Subject: Lifting arm for 50 kg housings

Hello,

We build handling equipment for foundries and machine shops. Their people still lift rough housings of 30 to 50 kg from pallets into machines. We want a floor-mounted pneumatic balancing manipulator arm, rated at 50 kg: it carries the weight, and the operator guides the part by hand. We expect to sell 60 a year.

The parts are 270 to 330 mm wide and are held by two opposite sides. Each station handles one kind, about 300 a day. The arm must serve grip heights from 150 to 1,450 mm above the floor, 3.4 m out from the centre of its foot, over a 270° swing, and turn the part by 240°. Machine guards leave 250 mm free above the grip height, so anything taller must stay 450 mm back from the middle of the part. Loaded, we want 0.4 m/s up and down for no more than 50 N by hand.

Crane rails run at 3.8 m. The foot may cover 600 x 600 mm of concrete, which may be drilled. The whole arm must weigh under 450 kg. Stations have dust, coolant mist and air at 5 to 7 bar (1,000 l/min, 10 mm tube), but no electricity.

Gripping must take both hands, to ISO 13851 type III A. The part must not be released while it hangs. If the air fails, the part stays held and the arm does not drop. A parked arm stays where it is left, with or without air, on floors up to 5 mm per metre out of level.

Our works cost should stay under €9,000. We have sawing, sheet-metal, machining, welding, painting and assembly shops, and regional suppliers for castings, forgings, mouldings, extrusions, gears, heat treatment, plating and pneumatics.

Please tell us what you would propose.

Regards

---

**What the arm has to carry**

The load is 50 kg, or 490 N. At full stretch it hangs 4.06 m from the slew axis: 490 × 4.06 = 1.99 kN·m. With the arm's own weight I estimate 5 kN·m of tilt at the column, 1.8 kN·m at the elbow and 0.4 kN·m at the wrist. For the handle's fixing I also allow a 250 N push.

**Carrying the weight without electricity**

The guards decide the load path. The part sits well to the side of any upright, so a rope would let it tip. A rigid parallelogram keeps it level. Three vertical swivels (slew, elbow, wrist) need no drive.

| Choice | Option | Result |
|---|---|---|
| Balance | Counterweight on the 320 mm tail | 50 × 2030 / 320 = 317 kg for the load alone, and the arm needs more: over 450 kg |
| | **Air cylinder on the tail** | Pressure sets the balance |
| Load path | Rope and hook | Can't hold a part to one side |
| | **Parallelogram and cranked drop arm** | Upright stands 620 mm from the part's middle |
| Cylinder bore | 160 mm | Needs 5.3 bar; supply may be 5 |
| | **200 mm** | Needs 3.3 bar |
| Cylinder length | ISO 15552 | 145 mm longer, which puts its foot pin below the post's foot |
| | **Short-built, 583 mm between pins** | Fits |

**Lift: force, stroke and feel**

The links are 2,030 mm long and swing from 21° below level to 23° above. The tool therefore travels 2030 × (sin 21° + sin 23°) = 1,520 mm.

The 200 mm cylinder with its 40 mm rod pulls 3,016 N per bar. At the tool that is 3016 × 320 / 2030 = 475 N per bar. The load needs 490 / 475 = 1.03 bar, on top of about 2.3 bar for the empty arm. At 5 bar the cylinder gives 15.1 × 0.32 = 4.8 kN·m with the links level, against 3.2 needed. It uses 240 of its 250 mm stroke; bars in the tail meet padded stop bolts in the head first.

The cylinder rocks slightly, so its lever changes by 2% over the travel. That is about 32 N at the tool, or ±16 N around a middle setting. Seal friction comes on top, hence low-friction seals, precision regulators and rolling bearings.

Excess-flow valves shut at 750 l/min. At 4.3 bar absolute that is 2.9 l/s through 302 cm², or 0.6 m/s at the tool.

**Links that bend and twist**

The upper link does the lifting: a 70 × 70 × 6 tube. Tail plates run along its sides to 200 mm past the pivot. Where they end, the moment is about 2.9 kN·m, and 2.9 / 27.2 cm³ gives 107 MPa of bending stress. The lower link, 50 × 50 × 4, mainly keeps the elbow upright.

With the forearm across, the upper link also takes an estimated 1.35 kN·m of twist. The worst bearing at its head pivot then sees (10 + 1.6) / 2 + 1.35 / 0.087 = 21 kN. A 6207 ball bearing is rated at about 15 kN static, so the upper link gets NJ207 rollers. The lower link keeps sealed 6207s.

**Three swivels and their parking brakes**

Each spindle turns in two taper roller bearings, back to back, with seals and a slotted nut for preload.

| Swivel | Bearings | Moment / span | Journal stress |
|---|---|---|---|
| Slew | 30214 | 5 / 0.159 = 31 kN | 160 MPa |
| Elbow | 30210 | 1.8 / 0.128 = 14 kN | 156 MPa |
| Wrist | 30208 | 0.4 / 0.051 = 8 kN | 70 MPa |

Slew and elbow spindles are 42CrMo4. The wrist's low stress allows cheaper C45. The slew spindle's flange carries the whole arm, so it is welded through from both faces.

Each brake has a 63 mm cylinder (1,560 N at 5 bar) and springs (620 N). With two linings at a friction of 0.4, the slew brake holds 2180 × 0.4 × 2 × 0.163 = 284 N·m, and 81 without air. A 5 mm/m slope asks for 5,000 × 0.005 = 25 N·m. Elbow and wrist hold 171 N·m, and 49 without air.

**Column and foot**

The column is a 160 × 8 tube. Under 5 kN·m it leans 3 mm/m, which is 12 mm at the jaws; a 120 × 8 tube would give 30 mm. The base is 500 mm square and can't stand alone. Eight M20 anchors hold it, the worst pulling about 3 kN.

**A grip that waits for the floor**

A 63 mm cylinder pulls the moving jaw shut with 1,400 N at 5 bar. Dry TPU pads at a friction of 0.6 hold 1400 × 2 × 0.6 = 1,680 N, 3.4 times the load if it is centred on them. A 50 mm bore would give only 2.0 times. A profile rail takes the jaw's tipping moment, so the piston rod doesn't bend.

Two hands start the grip. The buttons lie 44 mm down 31 mm wells, so one hand can't work two. A pilot check valve in the cylinder's port keeps the jaw shut if air fails.

Release first lowers the arm. The jaws open only after the lift cylinder has stayed under 2.45 bar for 2 s. A hanging 30 kg part keeps it at 2.3 + 294 / 475 = 2.9 bar.

**Making 60 a year**

Steel castings would need patterns for every housing and bracket. At this volume and cost I weld standard tube and cut plate, and machine bearing seats after welding where heat would move them.

| Pieces | Material | Process and what it asks |
|---|---|---|
| Base plate, column and post flanges, gussets | S235 | Laser; flanges turned and drilled |
| Column, post, links, forearm, drop arm tubes | S355 | Sawn, coped or mitred |
| Head, tail and elbow plates | S355 | Laser; pin holes left small, then bored |
| Housings, link bosses | S355 | Turned from thick tube or hollow bar; seats finished after welding |
| Spindles | 42CrMo4; wrist C45 | Turned; journals ground |
| Link and cylinder pins | 42CrMo4 | Turned, hardened, ground |
| Brake discs | S355 | Laser; both faces ground |
| Covers, boxes | DC01, 2 mm | Laser, folded |
| Handle tubes | S235 | Sawn; rails coped |
| Jaw blades | S355, zinc | Laser, drilled |
| Brake anvils; valve plates; sensing bar | Aluminium 6061-T6 | Milled; laser; sawn |
| Pads; buffers | TPU | Cut from sheet; turned from rod |

Bearings, seals, cylinders, rail, valves, fittings and screws are bought.

**Air lines through the joints**

The main valve box turns with the head, so only the 10 mm supply hose crosses the slew joint. A 14 mm hose feeds the lift cylinder. An 18 mm sleeve carries the small tubes through the upper link, then down the elbow and wrist spindles, bored 25 and 22 mm. Buffers limit each swivel, so the lines can't wind up.

**Assembly and service**

1. Anchor and level the column.
2. Build the swivels on the bench and set their preload.
3. Bolt on slew unit, post and head; pin in the links and the lift cylinder.
4. Hang elbow block, forearm and drop arm, with discs and calipers.
5. Fit clamp, handle, valves and tubes. Set stops and pressures, then close the covers.

Taper bearings are greased through nipples. For service, the supply is shut off, the arm is let down onto its stop and the receiver is vented.

**Check against the brief**

| Target | Verdict |
|---|---|
| 50 kg | Missed at the upper link's hose slots, see below. Wet pads need a friction of 490 / 2800 = 0.18 just to hold: to be measured, then load-tested |
| Parts 270–330 mm wide | Met: 255–345 |
| Grip height 150–1,450 mm | Met: 138–1,633; the lowest 25 mm of travel, where grip and release are locked, is left out |
| Reach 3.4 m | Met: 3.9 m at the top of travel, its shortest |
| Swing 270°, part turn 240° | Swing met: 312°. Part turn missed at 3.4 m out: the wrist turns 240°, but the part hangs 645 mm off its axis, so the arm's reach allows only about 150° there. It needs a forearm about 0.5 m longer and a stiffer arm behind it, or the buyer's word that 240° up to 2.9 m out is enough. With the wrist stops that the guards ask for, the elbow must swing to its other side within such a turn; the room for that, and the reach that it leaves, are to be checked |
| Guard: 450 mm back, 250 mm high | Not yet shown: the drop tube stands 620 mm back and the clamp rises about 180 mm. 1.3 m above the grip, the wrist's brake comes to about 510 mm when the forearm points at the part. Twist of the loaded arm, 2° over 1.4 m of height, brings it up to 50 mm nearer, which leaves 510 − 50 = 460 mm, too close on an estimated twist, which is to be worked out and tested under load; if it falls short, the crank must grow; a crank 90 mm shorter would leave 370. Two pegs stop the wrist at 120° each way from there, where the forearm is still 645 × sin 60° − 30 − 50 = 479 mm away; a single peg would let it turn to 146° and come within 280 mm |
| 0.4 m/s, 50 N by hand | Valves allow 0.6 m/s. Lever and air flow take 16 + 20 = 36 N by hand, which leaves 14 for friction, to be worked out and tested |
| Under rails at 3.8 m | Met: below 3.45 m, hoses included |
| Foot 600 mm square | Met: 500 |
| Under 450 kg | Not yet shown: the pieces add up to about 380 kg, and the lift's lock, the thicker link and any longer arm come on top; to be weighed |
| Air only, 5–7 bar, 1,000 l/min | Met on estimate: 750 l/min for the lift, where its valve shuts, and 110 for the clamp; with the logic about 900 at most |
| Dust, mist, 300 parts a day | Swivels sealed, but the upper link's rollers have only a 0.5 mm gap as a shield and need seals or a mist test. Bearing life and weld fatigue to be worked out, then tested |
| Two-hand grip | Type III A valve block; button layout to be tested |
| No release while hanging; safe on air failure | Provided for; to be tested, as is how long the clamp's trapped air holds |
| Parked arm stays | Swivels: slope covered; twist of the loaded arm adds to it. A lean of 2° across the forearm would ask the elbow for 1,800 × sin 2° = 63 N·m, against 49 without air: the real lean is to be worked out, stronger springs fitted if needed, and the arm tested without air. Height: rests on trapped air, leakage to be tested |
| €9,000 | Not costed. Cut plate, standard tube, catalogue valves and the C45 spindle serve it |

Two weak spots must go:
- A stopped arm stands on trapped air. If a part slips out at mid stroke, it may spring up by about 350 mm. The lift needs a spring-set friction lock on a rod of its own, as the short cylinder has no room for one. It must let go gradually, also by hand for service, because the trapped air may still push; how far the arm still jumps before it bites is to be tested.
- The edges of the upper link's hose slots may see 290 MPa, in steel of 355. Lifting gear asks for a margin of 1.5, so 237 MPa at most: the tube needs a thicker wall, to be worked out for fatigue too.

Still open:
- Twist may lean the wrist axis by about 2°; the thicker link must cut it.
- The brakes only park the arm: the slew slips at about 90 N on the handle at full reach, 25 N without air. Whether that is enough is for the buyer to say.
- Weight isn't sensed. Pressures are set for one kind of part, and a lighter one lets the arm rise by itself, at up to 0.6 m/s until the excess-flow valve shuts, then at 0.25 at most. The buyer is to be asked how much the weights of one kind differ.

The lift's lock, the link's thicker wall and any longer forearm aren't in the model that follows yet, and the release waits for them.

design.py (build123d, millimetres) builds the pieces and their assembly, and ends with product, the parts list, where each made piece names the folder of its shop programs. Its other words: bodies: what moves as one, the first standing still; joins: how the copies of a body hold; joints: a tree, each at 0 in the pose drawn; stops: copies that meet at the end of a range; loops: pins that close a linkage; followers: pushed along until they touch; springs: their two ends; cables: drawn only; order: each copy with the way it comes from, and how far; show: about six seconds of the product at work; stands: false if it is held, hung or bolted down; mounted: what a wall, door or bench holds; carries: the load of its use; yearly: how many are made in a year; spec: the ratings, loads, sizes and flows of such a product; drives: what moves each axis; tools: tool points with their payload; tolerances: datums, sizes and fits that matter, by piece. Part 1 of 6:

FILE: design.py
"""Pneumatic balancing manipulator, 50 kg: column, slewing head, parallelogram, forearm, drop arm and clamp."""
import math
from collections import namedtuple

from build123d import *


# ---------------------------------------------------------------- axes and pose
PIVOT_X, PIVOT_Z = 85, 2498  # upper pivot of the links, from the slew axis and the floor
PIVOT_GAP, LINK = 160, 2030  # the parallelogram
DROOP, LIFT = 21, 44  # the links rest on their lower stop, and rise by LIFT
ELBOW_AHEAD, FOREARM = 100, 1200
BASE_TURN, FOREARM_TURN, TOOL_TURN = -39, -41, 25  # about z, each from +x
PAYLOAD = 50

# ---------------------------------------------------------------- fits
PRESS = 0.03  # interference of bearing rings, on the diameter
PUSH = 0.012  # of the ring that a locknut must still move
DOWEL_PLAY = 0.02
SLIP = 0.03  # play of pins and turned pilots
CUT_PLAY = 0.4  # play in a laser-cut hole
LEAD_IN = 1
EDGE_BREAK = 0.4  # of cut edges that a hand meets: chamfered on lathe or gantry, tumbled, or on long pieces brushed by hand; drawn on turned rims only
PITCH = {4: 0.7, 5: 0.8, 6: 1, 8: 1.25, 10: 1.5, 12: 1.75, 16: 2, 20: 2.5}
CLEAR = {4: 4.5, 5: 5.5, 6: 6.6, 8: 9, 10: 11, 12: 13.5, 16: 17.5, 20: 22}

# ---------------------------------------------------------------- base and column
BASE, BASE_T, BASE_VENT = 500, 20, 140
ANCHOR_PITCH, LEVEL_CIRCLE = (440, 300), 440  # an M20 anchor on either side of each gusset's toe; four flush levelling screws
GUSSET_REACH, GUSSET_H, GUSSET_T, GUSSET_TOE = 290, 345, 10, 12
COLUMN_D, COLUMN_WALL, COLUMN_TOP = 160, 8, 1450
FLANGE_D, FLANGE_T, FLANGE_CIRCLE, FLANGE_BOLTS = 240, 24, 205, 6
COLUMN_GUSSET, HOUSING_GUSSET, FLANGE_GUSSET_T = (38, 100), (35, 78), 8  # below and above the column joint, between its bolts
COLUMN_FLANGE_BORE, POST_FLANGE_BORE, DROP_FLANGE_BORE, COLUMN_SOCKET = 134, 52, 40, 8

# ---------------------------------------------------------------- swivels
Taper = namedtuple("Taper", "name bore od width cone cup corner roller count angle lean apex slant grams")
Seal = namedtuple("Seal", "d od width")
Nut = namedtuple("Nut", "size pitch od width washer tab key_depth")  # slotted nut DIN 981, tab washer DIN 5406
SLEW_BEARING = Taper("30214", 70, 125, 26.25, 24, 21, 2, 12.9, 20, 15.996, 14.144, -179.922, 199.5, (412, 838))
ELBOW_BEARING = Taper("30210", 50, 90, 21.75, 20, 17, 1.5, 9.4, 20, 15.996, 14.12, -127.99, 143.474, (178, 362))
WRIST_BEARING = Taper("30208", 40, 80, 19.75, 18, 16, 1.5, 9.4, 17, 13.856, 11.992, -131.026, 144.387, (139, 281))
SLEW_SEAL, ELBOW_SEAL, WRIST_SEAL = Seal(100, 130, 12), Seal(70, 95, 10), Seal(60, 85, 8)
SLEW_NUT, ELBOW_NUT, WRIST_NUT = Nut(14, 2, 92, 12, 1.5, 8, 3.5), Nut(10, 1.5, 70, 11, 1.25, 6, 2.5), Nut(8, 1.5, 58, 9, 1.25, 6, 2.5)
SEAL_GAP, SHOULDER, THREAD_PAST = 4, 14, 3  # seal to bearing; shoulders, on the diameter; thread beyond the nut

SLEW_BODY_D, SLEW_COLLAR_D, SLEW_NECK_D, SLEW_SPIGOT_D = 165, 186, 152, 158
SLEW_COLLAR_Z, SLEW_COLLAR_T, SLEW_H = 104, 12, 186
SLEW_PILOT_D, SLEW_PILOT_H, SLEW_GAP, SLEW_BORE = 142, 5, 4, 36
SLEW_DISC_CIRCLE, SLEW_NIPPLE_Z = 172, 133
SLEW_DISC_TURN, DISC_DOWEL_D, DISC_DOWEL_L = 120, 6, 18  # where the stop buffer stands; two dowels take its blow, in holes that are reamed with the disc screwed to its housing
SPINDLE_SPIGOT_D, SPINDLE_FILLET = 120, 3  # the slew spindle's head, and the radius under it that ends short of the seal
SPINDLE_WELD, HOUSING_WELD = 11, 5  # the slew's flanges are welded on in bevels this deep; the spindle's in a jig, from both faces, root gouged, welded through and dressed flush
PILOT_D, PILOT_H = 60, 4  # centres the flange that each spindle carries
SLEW_TOP_CONE = SLEW_H - SLEW_SEAL.width - SEAL_GAP  # backs of the two inner rings, over the column flange
SLEW_LOW_CONE = SLEW_SEAL.width - SLEW_PILOT_H + SEAL_GAP
SEAL_RING_H = 17
SLEW_FLANGE_Z = SLEW_H + SLEW_GAP

HOUSING_D, CAP_T, CAP_CIRCLE, CAP_HOLE = 110, 2, 100, 40
Swivel = namedtuple("Swivel", "bearing seal nut height top_cup bore flange_d flange_t gap screw screws nipple_z")
ELBOW = Swivel(ELBOW_BEARING, ELBOW_SEAL, ELBOW_NUT, 166, 120, 25, 140, 18, 3, 12, (70, 88), 100)
WRIST = Swivel(WRIST_BEARING, WRIST_SEAL, WRIST_NUT, 84, 43, 22, 120, 14, 2, 10, (66, 66), 37)

# ---------------------------------------------------------------- brakes: z is the cylinder's axis, z = 0 the disc's top, and x points outward
SLEW_DISC_D, ELBOW_DISC_D, WRIST_DISC_D, DISC_T = 350, 220, 220, 7.5  # ground on both faces
LINING_L, LINING_W, LINING_T = 24, 32, 3
SHOE_T, SHOE_FRONT, SHOE_BACK, SHOE_R, SHOE_PLAY = 20, -14, 24, 8.5, 0.5
SHOE_LIFT, FLOAT = 1.5, 0.5  # released, the caliper sinks onto its bracket: 1 of clearance over the disc and 0.5 under it
SPRING_D, SPRING_BORE, SPRING_T, SPRING_DISCS, SPRING_FITTED, SPRING_FREE = 31.5, 16.3, 0.8, 12, 15, 22.2  # DIN 2093 C, in series
BRAKE_Z, DECK_T, DECK_W, DECK_END = LINING_T + SHOE_T + SPRING_FITTED, 12, 84, 13
DECK_Z = BRAKE_Z - FLOAT - DECK_T
ANVIL_W, ANVIL_JAW, ANVIL_WALL, ANVIL_BACK = 70, 10, 15, 38
SHIM_T = 2
ANVIL_Z, ANVIL_TOP = -DISC_T - LINING_T - ANVIL_JAW, BRAKE_Z - SHIM_T
BRAKE_BORE, BRAKE_E, BRAKE_L, BRAKE_TG, BRAKE_ROD, BRAKE_PORT = 63, 75.5, 59, 56.5, 16, 8.2  # ISO 21287, 63 x 10
BRAKE_STROKE, BRAKE_WH, BRAKE_STUD, ANVIL_THREAD = 10, 8, 22, 22  # released, the piston is home on its cap; the rest of the stroke follows the linings' wear
GUIDE_PIN_D, GUIDE_PIN_L, GUIDE_PIN_PLAY = 12, 16, 0.2  # the caliper floats on two
PEG_D, PEG_H, SLEW_PEG_H, BUFFER_BORE = 20, 12, 18, 19.5  # a buffered stop peg on each disc, and two on the wrist's; the low one passes under the lower link
WRIST_PEG_TURN = 26  # the wrist's two pegs stand this far to either side, and stop it at 120 each way: the forearm must keep clear of the guards
SLEW_BUFFER_D, BUFFER_D = 76, 52  # they give 12 and 7, and so take about 45 and 18 J
CHEEK_L, CHEEK_T, CHEEK_GAP = 35, 12, 2  # a cheek on either side of the shoe takes its drag and meets the buffer
CHEEK_OUT = LINING_W / 2 + SHOE_PLAY + CHEEK_T
HANGER_ANGLE, HANGER_D = 150, 30

# ---------------------------------------------------------------- head
POST_X, POST_Y, POST_WALL = 120, 100, 5
POST_Z = COLUMN_TOP + SLEW_FLANGE_Z + 2 * FLANGE_T
POST_GUSSET = (50, 120)
PLATE_T, HEAD_INSIDE = 12, 110
FLOOR_Z, FLOOR_T, FLOOR_BACK, FLOOR_FRONT = 2256, 30, -100, 130
FLOOR_SCREW_X, FLOOR_SCREW_PITCH, FLOOR_SCREWS = -86, 50, 5
DOWEL_D, DOWEL_L = 12, 24  # two carry the shear of each head plate
HEAD_BACK, HEAD_FRONT, HEAD_BROW, ROOF_SLOPE = -105, 135, 2585, 27
HEAD_WINDOW, HEAD_WINDOW_AT = (60, 190), (-50, 2515)  # under the hood
ROOF_T, ROOF_START, ROOF_END = 20, 16, 268  # along the slope, from the brow
ROOF_SCREWS = (30, 126, 222)  # the third, under the cover
COVER_SCREWS, COVER_SCREW_Y = (170, 255), 24
TIE_D = 20
SHEET, BEND_R, SHEET_GAP = 2, 2, 0.4
COVER_BACK, COVER_BOTTOM, COVER_CORNER, COVER_FRONT, COVER_KNEE = -365, 2286, 70, -2, 2412
COVER_W = HEAD_INSIDE + 2 * PLATE_T + 1
BRACKET_TIP, BRACKET_TOP, BRACKET_GAP = -365, 1826, 52
STOP_HEAD, STOP_PAD, STOP_PAD_D, STOP_SHANKS = 12, 10, 63, (70, 130)  # lift stops; the lower is set with the air bled, so that the handle clears the floor

# ---------------------------------------------------------------- lift cylinder, under the covers
FOOT_X, FOOT_Z = -228, 1785
LIFT_BORE, LIFT_STROKE, LIFT_ROD, LIFT_E, LIFT_TG = 200, 250, 40, 220, 175
LIFT_FOOT, LIFT_CAP, LIFT_BODY, LIFT_SHUT = 50, 50, 410, 583  # LIFT_SHUT: pin to pin, rod in
LIFT_THREAD, EYE_L, EYE_W, EYE_R, JAM_T = 36, 85, 50, 32, 18
LIFT_PORT_Y, CYLINDER_PIN_D, CLIP_T, CLIP_GROOVE, CLIP_SLOT, CLIP_EDGE = -66, 30, 1.5, 28.6, 1.6, 4
LOCK_L, FORK_PLAY = 12, 3  # set screws locate the cylinder's pins; the circlips leave room for a fork that is welded wide
JACKET_BACK, JACKET_FRONT, JACKET_Z, JACKET_H = -126, 118, 47, 444  # the cover that rides on the cylinder
JACKET_SCREWS, JACKET_WINDOW_AT, JACKET_WINDOW = ((57, 445), (57, 85)), (-72, 432), (48, 32)  # the window lets a driver reach the cushion screw

# ---------------------------------------------------------------- links
UPPER, UPPER_WALL, LOWER, LOWER_WALL = 70, 6, 50, 4
BOSS_D, BOSS_L, BOSS_BORE = 86, 104, 64
PIN_D, PIVOT_OD, PIVOT_W, SPACER_D = 35, 72, 17, 44  # bearings 6207 and NJ207
SHIELD_D, SHIELD_GAP = 76, 0.5  # the outer spacers keep the grease in
PIN_L = HEAD_INSIDE + 2 * PLATE_T - 1
PIN_THREAD = 24
WASHER_D, WASHER_T = 44, 5
TAIL, TAIL_R, TAIL_END_R, TAIL_LAP, TAIL_NOSE_R = 320, 54, 30, 190, 10  # the tail plates run on along the tube and are welded all round
TAIL_HOLD_DOWNS = (-265, -85)  # screw holes by which the plates are held for boring
STOP_AT, STOP_FACE, STOP_W, STOP_T, STOP_TAB = 170, 24, 64, 15, 30  # a flat bar meets each lift stop squarely
STOP_LEANS = (ROOF_SLOPE - DROOP, LIFT - DROOP + 180)
SLOT_W, SLOT_L, TRIM_T, TRIM_LIP = 24, 64, 1, 2  # ways for the hoses and their edge strip
LINK_SLOTS, LINK_SLOT_L = (115, LINK - 73), 34  # below, between the tail plates; on top, near the elbow; short, because the tube is twisted

# ---------------------------------------------------------------- elbow block and forearm
ELBOW_LOBE, ELBOW_FRONT, ELBOW_DROP = 44, 140, 196
FORE, FORE_WALL, FORE_BACK, FORE_FLANGE_T, FORE_END_T = 60, 5, 56, 15, 4
FORE_SLOTS = (14, FOREARM - 122)
FORE_SLOT_W, FORE_SLOT_LENGTHS = 36, (SLOT_L, 40)  # long under the flange, short near the wrist
SMALL_GUSSET, SMALL_GUSSET_T = (32, 50), 6
WRIST_BELOW = 12  # the wrist housing, under the forearm

# ---------------------------------------------------------------- drop arm and handle: +x is the operator's side
DROP, DROP_WALL, DROP_FLANGE_T = 50, 4, 12
KNEE_Z, CRANK_SLOPE, KNEE_L, CRANK_L = 400.5, 40, 192.5, 365.5  # long enough to keep the wrist's brake clear of the guards
SHANK, SHANK_WALL, SPIGOT_L = 45, 6, 30  # its spigot, in the knee, backs a full-depth weld
SHANK_SLOT, SHANK_SOLID, SHANK_LEVER, LEVER_TURN = 235.5, 273.5, 323.5, 90  # along the crank, from the knee; the lever only steadies the clamp while its bolts go in
SHANK_BOLTS, SHANK_BOLT_HOLE = (299.5, 347.5), 12.5  # two through bolts take the loaded clamp's 254 N m, 5.3 kN each in double shear; the upper one is painted over
LUG_T = 8  # the lugs are welded 0.4 wider than the shank, and drawn in by the bolts
HANDLE_X, HANDLE_W, HANDLE_Z, HANDLE_H = 185, 300, 32, 665
GRIP_D, RAIL, SPINE_W, HANDLE_WALL = 25, 22, 35, 2
RAIL_Z = (160, 675)
STUB, STUB_Z, STUB_GUSSET = 30, 472, (20, 45)
STRAP_W, STRAP_H, STRAP_T, STRAP_SCREWS = 86, 76, 10, (62, 52)
TUBE_WAY, RAIL_WAY, GROMMET_WAY = 24, 16, 12  # holes for the signal tubes and their grommets
RIVET_NUT_D, RIVET_NUT_HEAD, RIVET_NUT_L = 6, 0.5, 10  # M4, with a reduced head

# ---------------------------------------------------------------- boxes: z = 0 is the back, y is up
Case = namedtuple("Case", "w h d tabs screw_z")  # a button box's lid screws lie behind the handle's grips, where a key reaches them
VALVE_BOX, ARM_BOX, BUTTON_BOX = Case(150, 345, 90, (-70, 120), 13), Case(110, 230, 70, (-80, 80), 13), Case(60, 115, 60, (0,), 44)
TAB_W, TAB_END, TAB_RELIEF = 24, 8, 2.5
VALVE_BOX_Z, ARM_BOX_Z, BUTTON_Y, BUTTON_IN = 1988, 903, 102, 16
EAR_X, EAR_W, EAR_L, EAR_T = 20, 15, 20, 5  # two ears screw each button box to the back of its rail
BUTTON_UPS = (29, -14)  # in each box a grip button, and next to the rail release, brake or stop
WELL_D, WELL_BORE, WELL_RIM, WELL_PROUD, WELL_SEAT = 35, 31, 38, 28, 27  # a grip button lies 44 down its well, and the 260 cord of ISO 13851 can't touch two
PANEL_T, PANEL_HOLE = 6, 22.4
CLINCH_HOLE, BUTTON_WAY, BUTTON_WAY_Z, DROP_WAY = 5.4, 16, 44, 25  # for M4 clinch nuts, a grommet and an edge strip
VALVE_PANEL, ARM_PANEL = (126, 326), (90, 216)
VALVE_BOX_SCREWS = [(x, y) for x in (-8, 24) for y in (-153, 153)]
ARM_BOX_SCREWS, ARM_WAYS, ARM_WAY_D, STOP_BUTTON_Y = [(x, y) for x in (-10, 10) for y in (-99, 99)], (72, -30), 28, -72
FILTER_AT, FILTER_AXIS, BOWL_D = (-24, -122), 30, 36
MANIFOLD_AT, BOOSTER_AT, REGULATORS_AT = (0, -36), (-32, 118), [(-43, 14), (-2, 14)]
SELECTOR_AT, BRAKE_VALVE_AT, DELAY_AT, SENSING_AT, CHECK_AT = (49, 6), (42, -77), (51, 60), [(17, -74), (-51, -74)], (-2, -74)
RUN_VALVE_AT, START_SHUTTLE_AT, HEAD_NOTS_AT = (26, -6), (55, 104), [(26, 76), (26, 35)]  # the two NOTs: lift, clear
TWO_HAND_AT, CLAMP_VALVE_AT, INTERLOCK_AT, MEMORY_AT, SET_NOT_AT, THROTTLE_AT = (0, 21), (30, -53), (-30, -43), (-37, 85), (22, 85), (37, 85)  # these and the shuttles are in the arm box
SHUTTLES_AT = [(-36, 0), (36, 0), (-36, 42), (36, 42), (-21.5, 85), (-37, -86)]  # near grips, far grips, releases, close, reset, proof
Block = namedtuple("Block", "w l h screw")
VALVE, TWO_HAND_BLOCK, SENSING_VALVE, ELEMENT, MEMORY_BLOCK = Block(26, 62, 25, 26), Block(50, 70, 25, 30), Block(22, 44, 25, 18), Block(14, 40, 15, 16), Block(16, 40, 15, 16)
MANIFOLD_H, PORT_H, FOOT_T = 25, 8, 5
HOSE_OUT, PILOTS_OUT, BUNDLE_OUT, TUBES_OUT = (BOOSTER_AT[0], 30), (-54, 64), (34, 46), (24, 62)  # x and z of the holes in the valve box's ends
START_AT = (-104, 70)  # y and z of the start button, in the lid's side over the inlet
TANK_D, TANK_L, TANK_X, TANK_Z, TANK_SCREWS = 110, 380, -22, 2030, [(x, z) for x in (-12, 52) for z in (-205, 205)]

# ---------------------------------------------------------------- clamp
CLAMP_BACK, CLAMP_FRONT, CLAMP_L, CLAMP_TOP = -302, -465, 464, 208
CLAMP_H, CLAMP_T, BACK_T, NEAR_END_T = 100, 15, 12, 10
CLAMP_RIB, CLAMP_RIB_T, HAUNCH = 56, 5, (98, 78)  # two ribs make a channel of the back, and reach out along the far end
GRIP_X, GRIP_Z = -417, 156  # the cylinder's axis
GRIP_BORE, GRIP_STROKE, GRIP_E, GRIP_BODY, GRIP_CAP, GRIP_TG, GRIP_COLLAR, GRIP_WH = 63, 100, 75, 221, 40.5, 56.5, 45, 37  # ISO 15552
GUIDE_L, GUIDE_Y, GUIDE_PITCH, GUIDE_H, CARRIAGE_YS, CARRIAGE_SCREWS = 340, -30, 60, 40, (-130, -24), (50, 35)
SEAT_W, SEAT_DEPTH = 32, 1  # milled for the rail in the welded frame
CARRIER, CARRIER_T = (199, 99, 76), 19  # an angle 200 x 100 x 20, milled on its outer faces
FLOAT_HOLE, FLOAT_RECESS, SLEEVE_D, SEAT_H, SLEEVE_HEX = 24, (36, 7.5), 20, 10, (27, 8)  # the rod floats 2 each way in the carrier, and pulls it through a ball seat
JAW_Y = (GRIP_BODY + GRIP_WH + GRIP_STROKE + CLAMP_T) / 2  # inner faces of the blades, open
JAW_TIP, JAW_LOW, JAW_HIGH, JAW_T, PAD_T, PAD_SINK = -368, -81, -6, 12, 12, 2.3  # from the cylinder's axis
TOE_IN = 1.5  # each pad is this much thinner at its heel, and lies flat on the part once the blade has sprung
PAD_SCREWS = [(x, z) for x in (-353, -273, -193, -113) for z in (JAW_LOW + 11, JAW_HIGH - 11)]
RIB_START, RIB_END, RIB_H, RIB_Z = -325, -52, 22, -50
SENSOR_AT, SENSOR_SCREW = (-153, -33), 15
BAR_X, BAR_L, BAR_W, BAR_T, BAR_SCREW, BAR_TRAVEL = -197, 256, 12, 10, 120, 4  # a sensing bar in the near pad works the valve's plunger; its screws end 0.5 inside it
CUTOUT_Z, CUTOUT_NEAR, CUTOUT_FAR = 190, -55, 120
CLAMP_COVER_SCREWS = [(CLAMP_BACK - BACK_T / 2, y) for y in (-190, 190)] + [(GRIP_X, y) for y in (NEAR_END_T / 2 - CLAMP_L / 2, JAW_Y + JAW_T + CLAMP_T / 2)]
GRIP_PORTS = (JAW_Y - GRIP_CAP / 2, JAW_Y - GRIP_BODY + GRIP_CAP / 2)
SENSOR_WAY, SENSOR_WAY_D = (-388, -62), 16

LOW = (Align.CENTER, Align.CENTER, Align.MIN)
HIGH = (Align.CENTER, Align.CENTER, Align.MAX)
X, Y, Z = Vector(1, 0, 0), Vector(0, 1, 0), Vector(0, 0, 1)


def sin(degrees):
    return math.sin(math.radians(degrees))


def cos(degrees):
    return math.cos(math.radians(degrees))


def tan(degrees):
    return math.tan(math.radians(degrees))


def circle_of(d, count, start=0):
    return [(d / 2 * cos(start + 360 * k / count), d / 2 * sin(start + 360 * k / count)) for k in range(count)]


def corners_of(x, y):
    return [(a * x / 2, b * y / 2) for a in (-1, 1) for b in (-1, 1)]


# ---------------------------------------------------------------- sizes that follow from the others
ELBOW_PIN_X, ELBOW_PIN_Z = PIVOT_X + LINK * cos(DROOP), PIVOT_Z - LINK * sin(DROOP)
ELBOW_X, ELBOW_Z = ELBOW_PIN_X + ELBOW_AHEAD, ELBOW_PIN_Z - ELBOW_DROP
ELBOW_DISC_Z = ELBOW_Z - ELBOW.gap - ELBOW.flange_t
FORE_TOP = ELBOW_DISC_Z - DISC_T - FORE_FLANGE_T
WRIST_Z = FORE_TOP - FORE - WRIST_BELOW
WRIST_DISC_Z = WRIST_Z - WRIST.gap - WRIST.flange_t
DROP_TOP = WRIST_DISC_Z - DISC_T - DROP_FLANGE_T
SLEW_DISC_Z = COLUMN_TOP + SLEW_COLLAR_Z + SLEW_COLLAR_T + DISC_T
HANGER_L = COLUMN_TOP + SLEW_FLANGE_Z - SLEW_DISC_Z - DECK_Z - DECK_T
HANGERS = [(FLANGE_CIRCLE / 2 * cos(HANGER_ANGLE), side * FLANGE_CIRCLE / 2 * sin(HANGER_ANGLE)) for side in (-1, 1)]
MITRE = (90 - CRANK_SLOPE) / 2
STUB_L = HANDLE_X - RAIL / 2 - DROP / 2 - STRAP_T
SPINE_L = RAIL_Z[1] - RAIL_Z[0] - RAIL


def on_tail(back, rise=0):
    """x and z of a point on the upper link's tail, with the arm raised by rise."""
    return PIVOT_X - back * cos(DROOP - rise), PIVOT_Z + back * sin(DROOP - rise)


def on_roof(along, under):
    """x and z of a point up the head's slope from its brow."""
    return HEAD_FRONT - along * cos(ROOF_SLOPE) - under * sin(ROOF_SLOPE), HEAD_BROW + along * sin(ROOF_SLOPE) - under * cos(ROOF_SLOPE)


def on_crank(along, over=0):
    return -along * cos(CRANK_SLOPE) - over * sin(CRANK_SLOPE), KNEE_Z - along * sin(CRANK_SLOPE) + over * cos(CRANK_SLOPE)


def cylinder_length(rise):
    return math.dist(on_tail(TAIL, rise), (FOOT_X, FOOT_Z))


def track_of(disc_d):
    """The radius on which linings and stop peg stand."""
    return (disc_d - LINING_L) / 2


def swing_of(disc_d, buffer_d):
    """How far a swivel turns each way until its buffer meets a cheek."""
    return 180 - math.degrees(math.asin((CHEEK_OUT + buffer_d / 2) / track_of(disc_d)))


CYLINDER_TILT = math.degrees(math.atan2(on_tail(TAIL)[0] - FOOT_X, on_tail(TAIL)[1] - FOOT_Z))
LOW_STOP_ALONG = (HEAD_FRONT - on_tail(STOP_AT)[0]) * cos(ROOF_SLOPE) + (on_tail(STOP_AT)[1] - HEAD_BROW) * sin(ROOF_SLOPE)
LOW_STOP_UNDER = (HEAD_FRONT - on_tail(STOP_AT)[0]) * sin(ROOF_SLOPE) + (HEAD_BROW - on_tail(STOP_AT)[1]) * cos(ROOF_SLOPE) - STOP_FACE
HIGH_STOP_X, HIGH_STOP_Z = on_tail(STOP_AT, LIFT)[0], on_tail(STOP_AT, LIFT)[1] - STOP_FACE


# ================================================================ features that many pieces share
Drilled = namedtuple("Drilled", "at along d depth pitch blind sink ream", defaults=[False])


def plain(at, along, d, depth, sink=0):
    return Drilled(tuple(at), tuple(along), d, depth, 0, False, sink)


def tapped(at, along, d, depth, blind=False, pitch=0):
    return Drilled(tuple(at), tuple(along), d, depth, pitch or PITCH[d], blind, 0)


def reamed(at, along, d, depth, blind=False):
    return Drilled(tuple(at), tuple(along), d, depth, 0, blind, 0, True)


def drill(holes):
    """Sinks the holes into the part that is being built. A blind thread is drilled three pitches deeper."""
    for hole in holes:
        with Locations(Plane(hole.at, z_dir=hole.along)):
            Cylinder(hole.d / 2, hole.depth, align=LOW, mode=Mode.SUBTRACT)
            if hole.sink:
                Cone(hole.sink / 2, hole.d / 2, (hole.sink - hole.d) / 2, align=LOW, mode=Mode.SUBTRACT)
            if hole.blind:
                core, deep = core_of(hole) / 2, hole.depth + 3 * hole.pitch
                Cylinder(core, deep, align=LOW, mode=Mode.SUBTRACT)
                with Locations((0, 0, deep)):
                    Cone(core, 0, core / tan(59), align=LOW, mode=Mode.SUBTRACT)


def core_of(hole):
    return round(hole.d - (0.2 if hole.ream else hole.pitch) + 0.001, 1)


def outline(corners):
    """A polygon; a corner's third number is its radius."""
    area = sum(a[0] * b[1] - a[1] * b[0] for a, b in zip(corners, corners[1:] + corners[:1]))
    with BuildSketch() as shape:
        Polygon(*[c[:2] for c in (corners if area > 0 else corners[::-1])], align=None)
        for corner in corners:
            if len(corner) > 2:
                fillet(shape.vertices().sort_by_distance((*corner[:2], 0))[0], corner[2])
    return shape.sketch


def chamfered(points):
    """A turned outline of (radius, z); a corner's third number is its chamfer."""
    out = []
    for k, point in enumerate(points):
        if len(point) == 2:
            out.append(point)
            continue
        for other in (points[k - 1], points[(k + 1) % len(points)]):
            share = point[2] / math.dist(point[:2], other[:2])
            out.append((point[0] + (other[0] - point[0]) * share, point[1] + (other[1] - point[1]) * share))
    return out


def half_section(points):
    return Plane.XZ * outline(chamfered(points))


def bent_section(corners, radius=BEND_R):
    """Sheet folded along the outside corners given, which turn left."""
    points = [Vector(c) for c in corners]
    inward = [Z.cross(b - a).normalized() for a, b in zip(points, points[1:])]
    bisectors = [inward[0], *((a + b) / (1 + a.dot(b)) for a, b in zip(inward, inward[1:])), inward[-1]]
    inside = [tuple(p + n * SHEET)[:2] for p, n in zip(points, bisectors)]
    return outline([corners[0], *((*c, radius + SHEET) for c in corners[1:-1]), corners[-1], inside[-1], *((*c, radius) for c in inside[-2:0:-1]), inside[0]])


def tube_section(w, h, wall):
    """Cold-formed hollow section, corners twice the wall."""
    with BuildSketch() as section:
        RectangleRounded(w, h, 2 * wall)
        RectangleRounded(w - 2 * wall, h - 2 * wall, wall, mode=Mode.SUBTRACT)
    return section.sketch


def gusset_outline(reach, height, toe, snipe):
    return outline([(snipe, 0), (reach, 0), (reach, toe), (toe, height), (0, height), (0, snipe)])


def slot(x, z, length, width, wall):
    """A way for the hoses through the wall of a tube, from z upward."""
    with BuildSketch(Plane.XY.offset(z), mode=Mode.PRIVATE) as way:
        with Locations((x, 0)):
            SlotOverall(length, width)
    extrude(Pos(0, 0, z) * way.sketch_local, amount=wall, dir=Z, mode=Mode.SUBTRACT)


def cope_of(d, across):
    """Where a tube ends that is coped to a round of diameter d, from its centre, with a land left at the tips."""
    return math.ceil(math.sqrt(d**2 - across**2) / 2) + 1


# ================================================================ base and column
BASE_HOLES = [tapped((x, y, BASE_T), -Z, 16, BASE_T) for x, y in circle_of(LEVEL_CIRCLE, 4)]
COLUMN_L = COLUMN_TOP - FLANGE_T + COLUMN_SOCKET - BASE_T


def make_base_plate():
    with BuildPart() as plate:
        with BuildSketch():
            RectangleRounded(BASE, BASE, 10)
            Circle(BASE_VENT / 2, mode=Mode.SUBTRACT)
            with Locations(*corners_of(*ANCHOR_PITCH), *corners_of(*ANCHOR_PITCH[::-1])):
                Circle(CLEAR[20] / 2, mode=Mode.SUBTRACT)
        extrude(amount=BASE_T)
        drill(BASE_HOLES)
    return plate.part


def make_base_gusset():
    with BuildPart() as gusset:
        extrude(gusset_outline(GUSSET_REACH - COLUMN_D / 2, GUSSET_H, GUSSET_TOE, 12), amount=GUSSET_T)
    return gusset.part


def make_column():
    with BuildPart() as column:
        with BuildSketch():
            Circle(COLUMN_D / 2)
            Circle(COLUMN_D / 2 - COLUMN_WALL, mode=Mode.SUBTRACT)
        extrude(amount=COLUMN_L)
    return column.part


def make_column_gusset():
    with BuildPart() as gusset:
        extrude(gusset_outline(*COLUMN_GUSSET, 6, 8), amount=FLANGE_GUSSET_T)
    return gusset.part


def make_housing_gusset():
    with BuildPart() as gusset:
        extrude(gusset_outline(*HOUSING_GUSSET, 6, 8), amount=FLANGE_GUSSET_T)
    return gusset.part


def flange_holes(top, start=0):
    return [plain((x, y, top), -Z, CLEAR[16], FLANGE_T) for x, y in circle_of(FLANGE_CIRCLE, FLANGE_BOLTS, start)]


def hanger_holes(top):
    return [plain((x, y, top), -Z, CLEAR[12], FLANGE_T) for x, y in HANGERS]


def flange_profile(d, thickness, pilot_d, pilot_h, bore):
    """z = 0 is the welded side; the top is faced, and recessed for a pilot."""
    recess = thickness - pilot_h - 1
    return [(bore / 2, 0), (d / 2, 0, EDGE_BREAK), (d / 2, thickness, EDGE_BREAK), (pilot_d / 2, thickness, LEAD_IN), (pilot_d / 2, recess), (bore / 2, recess)]


def flange(profile, holes):
    with BuildPart() as part:
        revolve(half_section(profile), Axis.Z)
        drill(holes)
    return part.part


SOCKET = [(COLUMN_FLANGE_BORE / 2, COLUMN_SOCKET), ((COLUMN_D + CUT_PLAY) / 2, COLUMN_SOCKET), ((COLUMN_D + CUT_PLAY) / 2, 0, LEAD_IN)]  # takes the column
COLUMN_FLANGE = SOCKET + flange_profile(FLANGE_D, FLANGE_T, SLEW_PILOT_D, SLEW_PILOT_H, COLUMN_FLANGE_BORE)[1:]
POST_FLANGE = flange_profile(FLANGE_D, FLANGE_T, PILOT_D, PILOT_H, POST_FLANGE_BORE)
COLUMN_FLANGE_HOLES = flange_holes(FLANGE_T, 30)
POST_FLANGE_HOLES = flange_holes(FLANGE_T) + hanger_holes(FLANGE_T)


def make_column_flange():
    return flange(COLUMN_FLANGE, COLUMN_FLANGE_HOLES)


# ================================================================ slew unit; z = 0 is the column flange's face
SLEW_CUPS = (SLEW_LOW_CONE + SLEW_BEARING.width, SLEW_TOP_CONE - SLEW_BEARING.width)  # the shoulders that they bear on


def slew_housing_profile():
    seat, seal, shoulder = (SLEW_BEARING.od - PRESS) / 2, SLEW_SEAL.od / 2, (SLEW_BEARING.od - SHOULDER) / 2
    pilot, spigot, low, disc = SLEW_PILOT_D / 2 - SLIP, (SLEW_SPIGOT_D - CUT_PLAY) / 2, -SLEW_PILOT_H, SLEW_COLLAR_Z + SLEW_COLLAR_T
    low_cup, top_cup = SLEW_CUPS
    outside = [(pilot, low, LEAD_IN), (pilot, 0), (spigot, 0, LEAD_IN), (spigot, FLANGE_T), (SLEW_BODY_D / 2, FLANGE_T), (SLEW_BODY_D / 2, SLEW_COLLAR_Z),
               (SLEW_COLLAR_D / 2, SLEW_COLLAR_Z, EDGE_BREAK), (SLEW_COLLAR_D / 2, disc, LEAD_IN), (SLEW_NECK_D / 2, disc), (SLEW_NECK_D / 2, SLEW_H, LEAD_IN)]
    inside = [(seal, SLEW_H, LEAD_IN), (seal, SLEW_H - SLEW_SEAL.width), (seat, SLEW_H - SLEW_SEAL.width, LEAD_IN), (seat, top_cup), (shoulder, top_cup),
              (shoulder, low_cup), (seat, low_cup), (seat, low + SLEW_SEAL.width, LEAD_IN), (seal, low + SLEW_SEAL.width), (seal, low, LEAD_IN)]
    return outside + inside


SLEW_HOUSING_HOLES = [tapped((x, y, SLEW_COLLAR_Z + SLEW_COLLAR_T), -Z, 6, SLEW_COLLAR_T) for x, y in circle_of(SLEW_DISC_CIRCLE, 6)]
SLEW_HOUSING_HOLES += [reamed((x, y, SLEW_COLLAR_Z + SLEW_COLLAR_T), -Z, DISC_DOWEL_D - PRESS, SLEW_COLLAR_T) for x, y in circle_of(SLEW_DISC_CIRCLE, 2, 30 + SLEW_DISC_TURN)]
SLEW_HOUSING_HOLES += [tapped((0, SLEW_NECK_D / 2, SLEW_NIPPLE_Z), -Y, 6, (SLEW_NECK_D - SLEW_BEARING.od + SHOULDER) / 2 + 1)]


def make_slew_housing():
    with BuildPart() as housing:
        revolve(half_section(slew_housing_profile()), Axis.Z)
        drill(SLEW_HOUSING_HOLES)
    return housing.part


HOUSING_FLANGE = [(SLEW_SPIGOT_D / 2, 0, HOUSING_WELD), (FLANGE_D / 2, 0, EDGE_BREAK), (FLANGE_D / 2, FLANGE_T, EDGE_BREAK), (SLEW_SPIGOT_D / 2, FLANGE_T)]


def make_housing_flange():
    return flange(HOUSING_FLANGE, COLUMN_FLANGE_HOLES)


def spindle_thread(nut, seat):
    """Along a spindle: where the relief starts, where the thread starts, and its end; the nut's washer lies at seat."""
    return seat - 2 * nut.pitch + 1, seat + 1, seat + nut.washer + nut.width + THREAD_PAST


def journal_rounds(bearing, nut, shoulder_z, seat_z):
    """The two ground diameters, each with its ends."""
    step = shoulder_z + bearing.cone
    return (bearing.bore + PRESS, shoulder_z, step), (bearing.bore + PUSH, step, spindle_thread(nut, seat_z)[0])


def spindle_profile(bearing, seal, nut, bore, flange_d, flange_t, pilot_d, pilot_h, shoulder_z, seat_z):
    """z = 0 is the flange's outer face; the journal points to +z. The first bearing is pressed on; the second has a light fit, for the nut to set it."""
    (tight, _, step), (easy, _, _) = journal_rounds(bearing, nut, shoulder_z, seat_z)
    relief, start, end = spindle_thread(nut, seat_z)
    root, land_end, rim = bearing.bore / 2 - 0.8 * nut.pitch, shoulder_z - SEAL_GAP + 1, [LEAD_IN] * (flange_d > seal.d)
    return [(bore / 2, -pilot_h, LEAD_IN), (pilot_d / 2, -pilot_h, LEAD_IN), (pilot_d / 2, 0), (flange_d / 2, 0, LEAD_IN), (flange_d / 2, flange_t, *rim), (seal.d / 2, flange_t),
            (seal.d / 2, land_end, 1.5), ((bearing.bore + SHOULDER) / 2, land_end), ((bearing.bore + SHOULDER) / 2, shoulder_z), (tight / 2, shoulder_z),
            (tight / 2, step), (easy / 2, step), (easy / 2, relief), (root, relief), (root, start), (bearing.bore / 2, start), (bearing.bore / 2, end, nut.pitch), (bore / 2, end, LEAD_IN)]


def round_shoulder(spindle, bearing, shoulder_z):
    """The largest radius that the bearing's corner allows."""
    fillet(spindle.edges().filter_by(GeomType.CIRCLE).sort_by_distance(((bearing.bore + PRESS) / 2, 0, shoulder_z))[0], bearing.corner)


def keyway_of(bearing, nut, seat_z):
    """For the tab washer: the x of its floor, and the centre of its round end."""
    return bearing.bore / 2 - nut.key_depth, seat_z - 0.5


def cut_keyway(bearing, nut, seat_z):
    floor, start = keyway_of(bearing, nut, seat_z)
    with BuildSketch(Plane.YZ, mode=Mode.PRIVATE) as way:
        SlotCenterPoint((0, start + 20), (0, start), nut.tab)
    extrude(Plane.YZ.offset(floor) * way.sketch_local, amount=nut.key_depth + 1, dir=X, mode=Mode.SUBTRACT)


SLEW_SPINDLE_TOP = SLEW_FLANGE_Z + FLANGE_T
SLEW_SHOULDER, SLEW_NUT_SEAT = SLEW_SPINDLE_TOP - SLEW_TOP_CONE, SLEW_SPINDLE_TOP - SLEW_LOW_CONE + SEAL_RING_H
SPINDLE_FLANGE_HOLES = [plain(h.at[:2] + (0,), Z, h.d, h.depth) for h in POST_FLANGE_HOLES]
SPINDLE_FLANGE = [(SPINDLE_SPIGOT_D / 2, 0, SPINDLE_WELD), (FLANGE_D / 2, 0), (FLANGE_D / 2, FLANGE_T), (SPINDLE_SPIGOT_D / 2, FLANGE_T, SPINDLE_WELD)]


def slew_spindle_profile():
    return spindle_profile(SLEW_BEARING, SLEW_SEAL, SLEW_NUT, SLEW_BORE, SPINDLE_SPIGOT_D - 2 * SLIP, FLANGE_T, PILOT_D - 2 * SLIP, PILOT_H, SLEW_SHOULDER, SLEW_NUT_SEAT)


def make_slew_spindle():
    with BuildPart() as spindle:
        revolve(half_section(slew_spindle_profile()), Axis.Z)
        fillet(spindle.edges().filter_by(GeomType.CIRCLE).sort_by_distance((SLEW_SEAL.d / 2, 0, FLANGE_T))[0], SPINDLE_FILLET)
        round_shoulder(spindle, SLEW_BEARING, SLEW_SHOULDER)
        cut_keyway(SLEW_BEARING, SLEW_NUT, SLEW_NUT_SEAT)
    return spindle.part


def make_spindle_flange():
    return flange(SPINDLE_FLANGE, SPINDLE_FLANGE_HOLES)


def seal_ring_profile():
    bore, step, land = SLEW_BEARING.bore / 2 + SLIP, (SLEW_BEARING.bore + SHOULDER) / 2, SEAL_RING_H - SEAL_GAP + 1
    return [(bore, 0, 0.5), (SLEW_SEAL.d / 2, 0, 1.5), (SLEW_SEAL.d / 2, land, 0.5), (step, land), (step, SEAL_RING_H), (bore, SEAL_RING_H, 0.5)]


def make_seal_ring():
    with BuildPart() as ring:
        revolve(half_section(seal_ring_profile()), Axis.Z)
    return ring.part


# ================================================================ elbow and wrist swivels; z = 0 is the housing's lower end
def low_cone(swivel):
    return swivel.seal.width + SEAL_GAP


def shoulder_of(swivel):
    return swivel.flange_t + swivel.gap + low_cone(swivel)


def nut_seat(swivel):
    """From the spindle's flange face to the back of the upper bearing."""
    return swivel.flange_t + swivel.gap + swivel.top_cup + swivel.bearing.width


def housing_profile(swivel):
    seat, seal, shoulder = (swivel.bearing.od - PRESS) / 2, swivel.seal.od / 2, (swivel.bearing.od - SHOULDER) / 2 + 2
    low_cup = low_cone(swivel) + swivel.bearing.width
    return [(HOUSING_D / 2, 0, LEAD_IN), (HOUSING_D / 2, swivel.height, LEAD_IN), (seat, swivel.height, LEAD_IN), (seat, swivel.top_cup), (shoulder, swivel.top_cup),
            (shoulder, low_cup), (seat, low_cup), (seat, swivel.seal.width, LEAD_IN), (seal, swivel.seal.width), (seal, 0, LEAD_IN)]


def housing_holes(swivel):
    holes = [tapped((x, y, swivel.height), -Z, 4, 8, blind=True) for x, y in circle_of(CAP_CIRCLE, 4, 45)]
    return holes + [tapped((HOUSING_D / 2, 0, swivel.nipple_z), -X, 6, (HOUSING_D - swivel.bearing.od + SHOULDER) / 2)]


def housing(swivel):
    with BuildPart() as part:
        revolve(half_section(housing_profile(swivel)), Axis.Z)
        drill(housing_holes(swivel))
    return part.part


def make_elbow_housing():
    return housing(ELBOW)


def make_wrist_housing():
    return housing(WRIST)


def hanging_spindle_profile(swivel):
    return spindle_profile(swivel.bearing, swivel.seal, swivel.nut, swivel.bore, swivel.flange_d, swivel.flange_t, PILOT_D - CUT_PLAY, DISC_T + PILOT_H, shoulder_of(swivel), nut_seat(swivel))


def hanging_spindle_holes(swivel):
    return [tapped((x, y, 0), Z, swivel.screw, swivel.flange_t) for x, y in corners_of(*swivel.screws)]


def hanging_spindle(swivel):
    with BuildPart() as spindle:
        revolve(half_section(hanging_spindle_profile(swivel)), Axis.Z)
        round_shoulder(spindle, swivel.bearing, shoulder_of(swivel))
        cut_keyway(swivel.bearing, swivel.nut, nut_seat(swivel))
        drill(hanging_spindle_holes(swivel))
    return spindle.part


def make_elbow_spindle():
    return hanging_spindle(ELBOW)


def make_wrist_spindle():
    return hanging_spindle(WRIST)


def round_plate(d, thickness, bore, screw, screws, holes=(), rim=0):
    with BuildPart() as plate:
        with BuildSketch():
            Circle(d / 2)
            Circle(bore / 2, mode=Mode.SUBTRACT)
            if screws:
                with Locations(*screws):
                    Circle(CLEAR[screw] / 2, mode=Mode.SUBTRACT)
        extrude(amount=thickness)
        if rim:
            chamfer(plate.edges().filter_by(GeomType.CIRCLE).group_by(SortBy.RADIUS)[-1], rim)
        drill(holes)
    return plate.part


def make_bearing_cap():
    return round_plate(HOUSING_D - 1, CAP_T, CAP_HOLE, 4, circle_of(CAP_CIRCLE, 4, 45))


def swivel_holes(swivel, thickness):
    return [plain((x, y, thickness), -Z, CLEAR[swivel.screw], thickness) for x, y in corners_of(*swivel.screws)]


FOREARM_FLANGE_HOLES, DROP_FLANGE_HOLES = swivel_holes(ELBOW, FORE_FLANGE_T), swivel_holes(WRIST, DROP_FLANGE_T)


def make_forearm_flange():
    return round_plate(ELBOW.flange_d, FORE_FLANGE_T, PILOT_D, 0, (), FOREARM_FLANGE_HOLES)


DROP_FLANGE = flange_profile(WRIST.flange_d, DROP_FLANGE_T, PILOT_D, PILOT_H, DROP_FLANGE_BORE)


def make_drop_flange():
    return flange(DROP_FLANGE, DROP_FLANGE_HOLES)


# ================================================================ brakes
def peg_hole(disc_d, turn=0):
    return [plain((track_of(disc_d) * cos(turn), track_of(disc_d) * sin(turn), DISC_T), -Z, CLEAR[10], DISC_T)]


SLEW_DISC_HOLES = peg_hole(SLEW_DISC_D) + [plain((x, y, DISC_T), -Z, CLEAR[6], DISC_T) for x, y in circle_of(SLEW_DISC_CIRCLE, 6)]
SLEW_DISC_HOLES += [reamed((x, y, DISC_T), -Z, DISC_DOWEL_D + DOWEL_PLAY, DISC_T) for x, y in circle_of(SLEW_DISC_CIRCLE, 2, 30)]
ELBOW_DISC_HOLES, WRIST_DISC_HOLES = peg_hole(ELBOW_DISC_D), peg_hole(WRIST_DISC_D, -WRIST_PEG_TURN) + peg_hole(WRIST_DISC_D, WRIST_PEG_TURN)


def make_slew_disc():
    return round_plate(SLEW_DISC_D, DISC_T, SLEW_NECK_D + CUT_PLAY, 0, (), SLEW_DISC_HOLES, EDGE_BREAK)


def make_elbow_disc():
    return round_plate(ELBOW_DISC_D, DISC_T, PILOT_D, ELBOW.screw, corners_of(*ELBOW.screws), ELBOW_DISC_HOLES, EDGE_BREAK)


def make_wrist_disc():
    return round_plate(WRIST_DISC_D, DISC_T, PILOT_D, WRIST.screw, corners_of(*WRIST.screws), WRIST_DISC_HOLES, EDGE_BREAK)


def sleeve_profile(od, bore, length, edge=0.5):
    return [(bore / 2, 0, edge), (od / 2, 0, edge), (od / 2, length, edge), (bore / 2, length, edge)]


def sleeve(profile):
    with BuildPart() as part:
        revolve(half_section(profile), Axis.Z)
    return part.part


def bar_profile(d, length, edge=0.5):
    return [(0, 0), (d / 2, 0, edge), (d / 2, length, edge), (0, length)]


def tapped_bar(profile, thread):
    with BuildPart() as part:
        revolve(half_section(profile), Axis.Z)
        drill(thread)
    return part.part


STOP_PEG, PEG_THREAD = bar_profile(PEG_D, PEG_H), [tapped((0, 0, 0), Z, 10, PEG_H)]
SLEW_STOP_PEG, SLEW_PEG_THREAD = bar_profile(PEG_D, SLEW_PEG_H), [tapped((0, 0, 0), Z, 10, SLEW_PEG_H)]
STOP_SLEEVE, SLEW_STOP_SLEEVE = sleeve_profile(BUFFER_D, BUFFER_BORE, PEG_H), sleeve_profile(SLEW_BUFFER_D, BUFFER_BORE, SLEW_PEG_H)
HANGER_POST, HANGER_THREAD = bar_profile(HANGER_D, HANGER_L), [tapped((0, 0, HANGER_L), -Z, 12, HANGER_L)]
GUIDE_PIN, GUIDE_PIN_THREAD = bar_profile(GUIDE_PIN_D - GUIDE_PIN_PLAY, GUIDE_PIN_L), [tapped((0, 0, GUIDE_PIN_L), -Z, 6, GUIDE_PIN_L)]


def make_stop_peg():
    return tapped_bar(STOP_PEG, PEG_THREAD)


def make_slew_stop_peg():
    return tapped_bar(SLEW_STOP_PEG, SLEW_PEG_THREAD)


def make_stop_sleeve():
    return sleeve(STOP_SLEEVE)


def make_slew_stop_sleeve():
    return sleeve(SLEW_STOP_SLEEVE)


def make_guide_pin():
    return tapped_bar(GUIDE_PIN, GUIDE_PIN_THREAD)


def make_stop_cheek():
    with BuildPart() as cheek:
        Box(CHEEK_L, CHEEK_T, DECK_Z - CHEEK_GAP, align=LOW)
    return cheek.part


def make_hanger_post():
    return tapped_bar(HANGER_POST, HANGER_THREAD)


INNER_BRAKE_SCREWS, OUTER_BRAKE_SCREWS = corners_of(BRAKE_TG, BRAKE_TG)[:2], corners_of(BRAKE_TG, BRAKE_TG)[2:]
DECK_HOLES = [plain((x, y, DECK_T), -Z, GUIDE_PIN_D, DECK_T) for x, y in INNER_BRAKE_SCREWS]
HANGER_X, HANGER_Y = -HANGERS[1][0] - track_of(SLEW_DISC_D), HANGERS[1][1]


def deck_fork():
    """The bracket's outer end, round the shoe and its springs."""
    half, gap, back = DECK_W / 2, LINING_W / 2 + SHOE_PLAY, -SPRING_D / 2 - 1
    return [(DECK_END, -half, 4), (DECK_END, -gap), (back, -gap, 2), (back, gap, 2), (DECK_END, gap), (DECK_END, half, 4)]

def make_slew_brake_bracket():
    half, ear, heel, toe = DECK_W / 2, HANGER_Y + 20, HANGER_X - 20, HANGER_X + 20
    with BuildPart() as bracket:
        extrude(outline([(heel, -ear, 8), (toe, -ear, 8), (-BRAKE_TG / 2, -half, 10), *deck_fork(), (-BRAKE_TG / 2, half, 10), (toe, ear, 8), (heel, ear, 8)]), amount=DECK_T)
        with Locations((-track_of(SLEW_DISC_D), 0)):
            Cylinder(SLEW_NECK_D / 2 + 4, DECK_T, align=LOW, mode=Mode.SUBTRACT)
        drill(DECK_HOLES)
    return bracket.part


def welded_brake_bracket(disc_d):
    root = cope_of(HOUSING_D, DECK_W) - track_of(disc_d)
    with BuildPart() as bracket:
        extrude(outline([(root, -DECK_W / 2), *deck_fork(), (root, DECK_W / 2)]), amount=DECK_T)
        with Locations((-track_of(disc_d), 0)):
            Cylinder(HOUSING_D / 2, DECK_T, align=LOW, mode=Mode.SUBTRACT)
        drill(DECK_HOLES)
    return bracket.part


def make_elbow_brake_bracket():
    return welded_brake_bracket(ELBOW_DISC_D)


def make_wrist_brake_bracket():
    return welded_brake_bracket(WRIST_DISC_D)


ANVIL_HOLES = [tapped((x, y, ANVIL_TOP), -Z, 6, ANVIL_THREAD, blind=True) for x, y in OUTER_BRAKE_SCREWS]
SHOE_WAY = (SHOE_BACK + 0.5, LINING_W / 2 + 0.3)  # the pocket through which the shoe takes the anvil's drag


def make_brake_anvil():
    jaw_top = ANVIL_Z + ANVIL_JAW
    with BuildPart() as anvil:
        with BuildSketch(Plane.XY.offset(ANVIL_Z)):
            with Locations((ANVIL_BACK, 0)):
                Rectangle(ANVIL_BACK + LINING_L / 2, ANVIL_W, align=(Align.MAX, Align.CENTER))
        extrude(amount=ANVIL_TOP - ANVIL_Z)
        with BuildSketch(Plane.XY.offset(jaw_top)):
            with Locations((ANVIL_WALL, 0)):
                Rectangle(ANVIL_W, ANVIL_W + 2, align=(Align.MAX, Align.CENTER))
            RectangleRounded(2 * SHOE_WAY[0], 2 * SHOE_WAY[1], SHOE_R)
        extrude(amount=ANVIL_TOP - jaw_top, mode=Mode.SUBTRACT)
        drill(ANVIL_HOLES)
    return anvil.part


def make_anvil_shim():
    with BuildPart() as shim:
        with BuildSketch():
            with Locations((BRAKE_TG / 2, 0)):
                RectangleRounded(BRAKE_E - BRAKE_TG, ANVIL_W, 1)
            with Locations(*OUTER_BRAKE_SCREWS):
                Circle(CLEAR[6] / 2, mode=Mode.SUBTRACT)
        extrude(amount=SHIM_T)
    return shim.part


SHOE_HOLES = [tapped((0, 0, SHOE_T), -Z, 12, SHOE_T, pitch=1.25)]


def make_brake_shoe():
    half = LINING_W / 2
    with BuildPart() as shoe:
        extrude(outline([(SHOE_FRONT, -half, 1), (SHOE_BACK, -half, SHOE_R), (SHOE_BACK, half, SHOE_R), (SHOE_FRONT, half, 1)]), amount=SHOE_T)
        drill(SHOE_HOLES)
    return shoe.part


BRAKE_SHOULDER = -BRAKE_WH - SHOE_LIFT  # of the rod, under the cylinder's face, with the brake on
SHOE_SPACER_L, SHOE_SPACER_BORE = SPRING_FITTED + BRAKE_SHOULDER, 12.2
SHOE_SPACER = sleeve_profile(BRAKE_ROD, SHOE_SPACER_BORE, SHOE_SPACER_L, 0.3)


def make_shoe_spacer():  # between the rod's shoulder and the shoe: it sets the lift, and so keeps the disc springs to 69% of their travel
    return sleeve(SHOE_SPACER)


# ================================================================ head
def make_post_flange():
    return flange(POST_FLANGE, POST_FLANGE_HOLES)


POST_L = FLOOR_Z - POST_Z
POST_HOLES = [tapped((x, -POST_Y / 2, VALVE_BOX_Z + y - POST_Z), Y, 5, POST_WALL) for x, y in VALVE_BOX_SCREWS]
POST_HOLES += [tapped((TANK_X + x, POST_Y / 2, TANK_Z + z - POST_Z), -Y, 5, POST_WALL) for x, z in TANK_SCREWS]


def make_post():
    with BuildPart() as post:
        extrude(tube_section(POST_X, POST_Y, POST_WALL), amount=POST_L)
        drill(POST_HOLES)
    return post.part


def make_post_gusset():
    with BuildPart() as gusset:
        extrude(gusset_outline(*POST_GUSSET, 6, 8), amount=PLATE_T)
    return gusset.part


def bracket_corners():
    """About the cylinder's foot pin."""
    post, tip, top, foot = -POST_X / 2 - FOOT_X, BRACKET_TIP - FOOT_X, BRACKET_TOP - FOOT_Z, POST_Z - FOOT_Z
    return [(post, top), (tip, top, 3), (tip, top - 12, 3), (post - 26, foot), (post - 8, foot), (post, foot + 8)]


def lock_hole(centre, outward, reach):
    """For the set screw that keeps a cylinder pin from turning in its fork"""
    return [tapped(Vector(*centre, PLATE_T / 2) + outward * reach, -outward, 6, reach - CYLINDER_PIN_D / 2 + 1)]


BRACKET_EDGE = [Vector(corner[:2]) for corner in bracket_corners()[2:4]]
BRACKET_OUT = (BRACKET_EDGE[1] - BRACKET_EDGE[0]).normalized().cross(Z)
FOOT_LOCK, TAIL_LOCK = lock_hole((0, 0), BRACKET_OUT, BRACKET_EDGE[0].dot(BRACKET_OUT)), lock_hole((-TAIL, 0), -X, TAIL_END_R)


def make_cylinder_bracket():
    with BuildPart() as bracket:
        extrude(outline(bracket_corners()), amount=PLATE_T)
        Cylinder(CYLINDER_PIN_D / 2, PLATE_T, align=LOW, mode=Mode.SUBTRACT)
        drill(FOOT_LOCK)
    return bracket.part


FLOOR_XS = [FLOOR_SCREW_X + k * FLOOR_SCREW_PITCH for k in range(FLOOR_SCREWS)]
FLOOR_HOLES = [tapped((x, side * HEAD_INSIDE / 2, FLOOR_T / 2), Y * -side, 12, 21, blind=True) for side in (-1, 1) for x in FLOOR_XS]
FLOOR_HOLES += [tapped((HIGH_STOP_X, 0, FLOOR_T), -Z, 20, FLOOR_T)]
DOWEL_XS = (FLOOR_XS[0] + FLOOR_SCREW_PITCH / 2, FLOOR_XS[-1] - FLOOR_SCREW_PITCH / 2)
FLOOR_DOWEL_HOLES = [reamed((x, side * HEAD_INSIDE / 2, FLOOR_T / 2), Y * -side, DOWEL_D - PRESS, DOWEL_L - PLATE_T + 3, blind=True) for side in (-1, 1) for x in DOWEL_XS]


def make_floor_block():
    with BuildPart() as block:
        with Locations((FLOOR_BACK, 0)):
            Box(FLOOR_FRONT - FLOOR_BACK, HEAD_INSIDE, FLOOR_T, align=(Align.MIN, Align.CENTER, Align.MIN))
        drill(FLOOR_HOLES + FLOOR_DOWEL_HOLES)
    return block.part


def from_pivot(x, z, *radius):
    return (x - PIVOT_X, z - PIVOT_Z, *radius)


HEAD_TOP = HEAD_BROW + (HEAD_FRONT - HEAD_BACK) * tan(ROOF_SLOPE)
PIN_BORES = [(0, 0), (0, -PIVOT_GAP)]
SUNK_SCREWS = [from_pivot(*on_roof(along, ROOF_T / 2)) for along in ROOF_SCREWS] + [(0, -PIVOT_GAP / 2)]
FLOOR_SCREW_PLACES = [from_pivot(x, FLOOR_Z + FLOOR_T / 2) for x in FLOOR_XS]
PLATE_DOWEL_HOLES = [reamed((*from_pivot(x, FLOOR_Z + FLOOR_T / 2), PLATE_T), -Z, DOWEL_D + DOWEL_PLAY, PLATE_T) for x in DOWEL_XS]


def head_plate_holes(outside):
    """Countersunk from the outer face: the top of the near plate, the underside of the far one."""
    return [plain((x, y, PLATE_T * (outside > 0)), Z * -outside, CLEAR[8], PLATE_T, sink=18) for x, y in SUNK_SCREWS]


def pin_bores(centres):
    with Locations(*centres):
        Cylinder(PIN_D / 2, PLATE_T, align=LOW, mode=Mode.SUBTRACT)


def head_plate(outside):
    """About the upper pivot."""
    with BuildPart() as plate:
        extrude(outline([from_pivot(HEAD_BACK, FLOOR_Z, 3), from_pivot(HEAD_FRONT, FLOOR_Z, 3), from_pivot(HEAD_FRONT, HEAD_BROW, 3), from_pivot(HEAD_BACK, HEAD_TOP, 6)]), amount=PLATE_T)
        with BuildSketch():
            with Locations(from_pivot(*HEAD_WINDOW_AT)):
                RectangleRounded(*HEAD_WINDOW, 20)
        extrude(amount=PLATE_T, mode=Mode.SUBTRACT)
        with Locations(*FLOOR_SCREW_PLACES):
            Cylinder(CLEAR[12] / 2, PLATE_T, align=LOW, mode=Mode.SUBTRACT)
        pin_bores(PIN_BORES)
        drill(head_plate_holes(outside) + PLATE_DOWEL_HOLES)
    return plate.part


def make_near_head_plate():
    return head_plate(1)


def make_far_head_plate():
    return head_plate(-1)
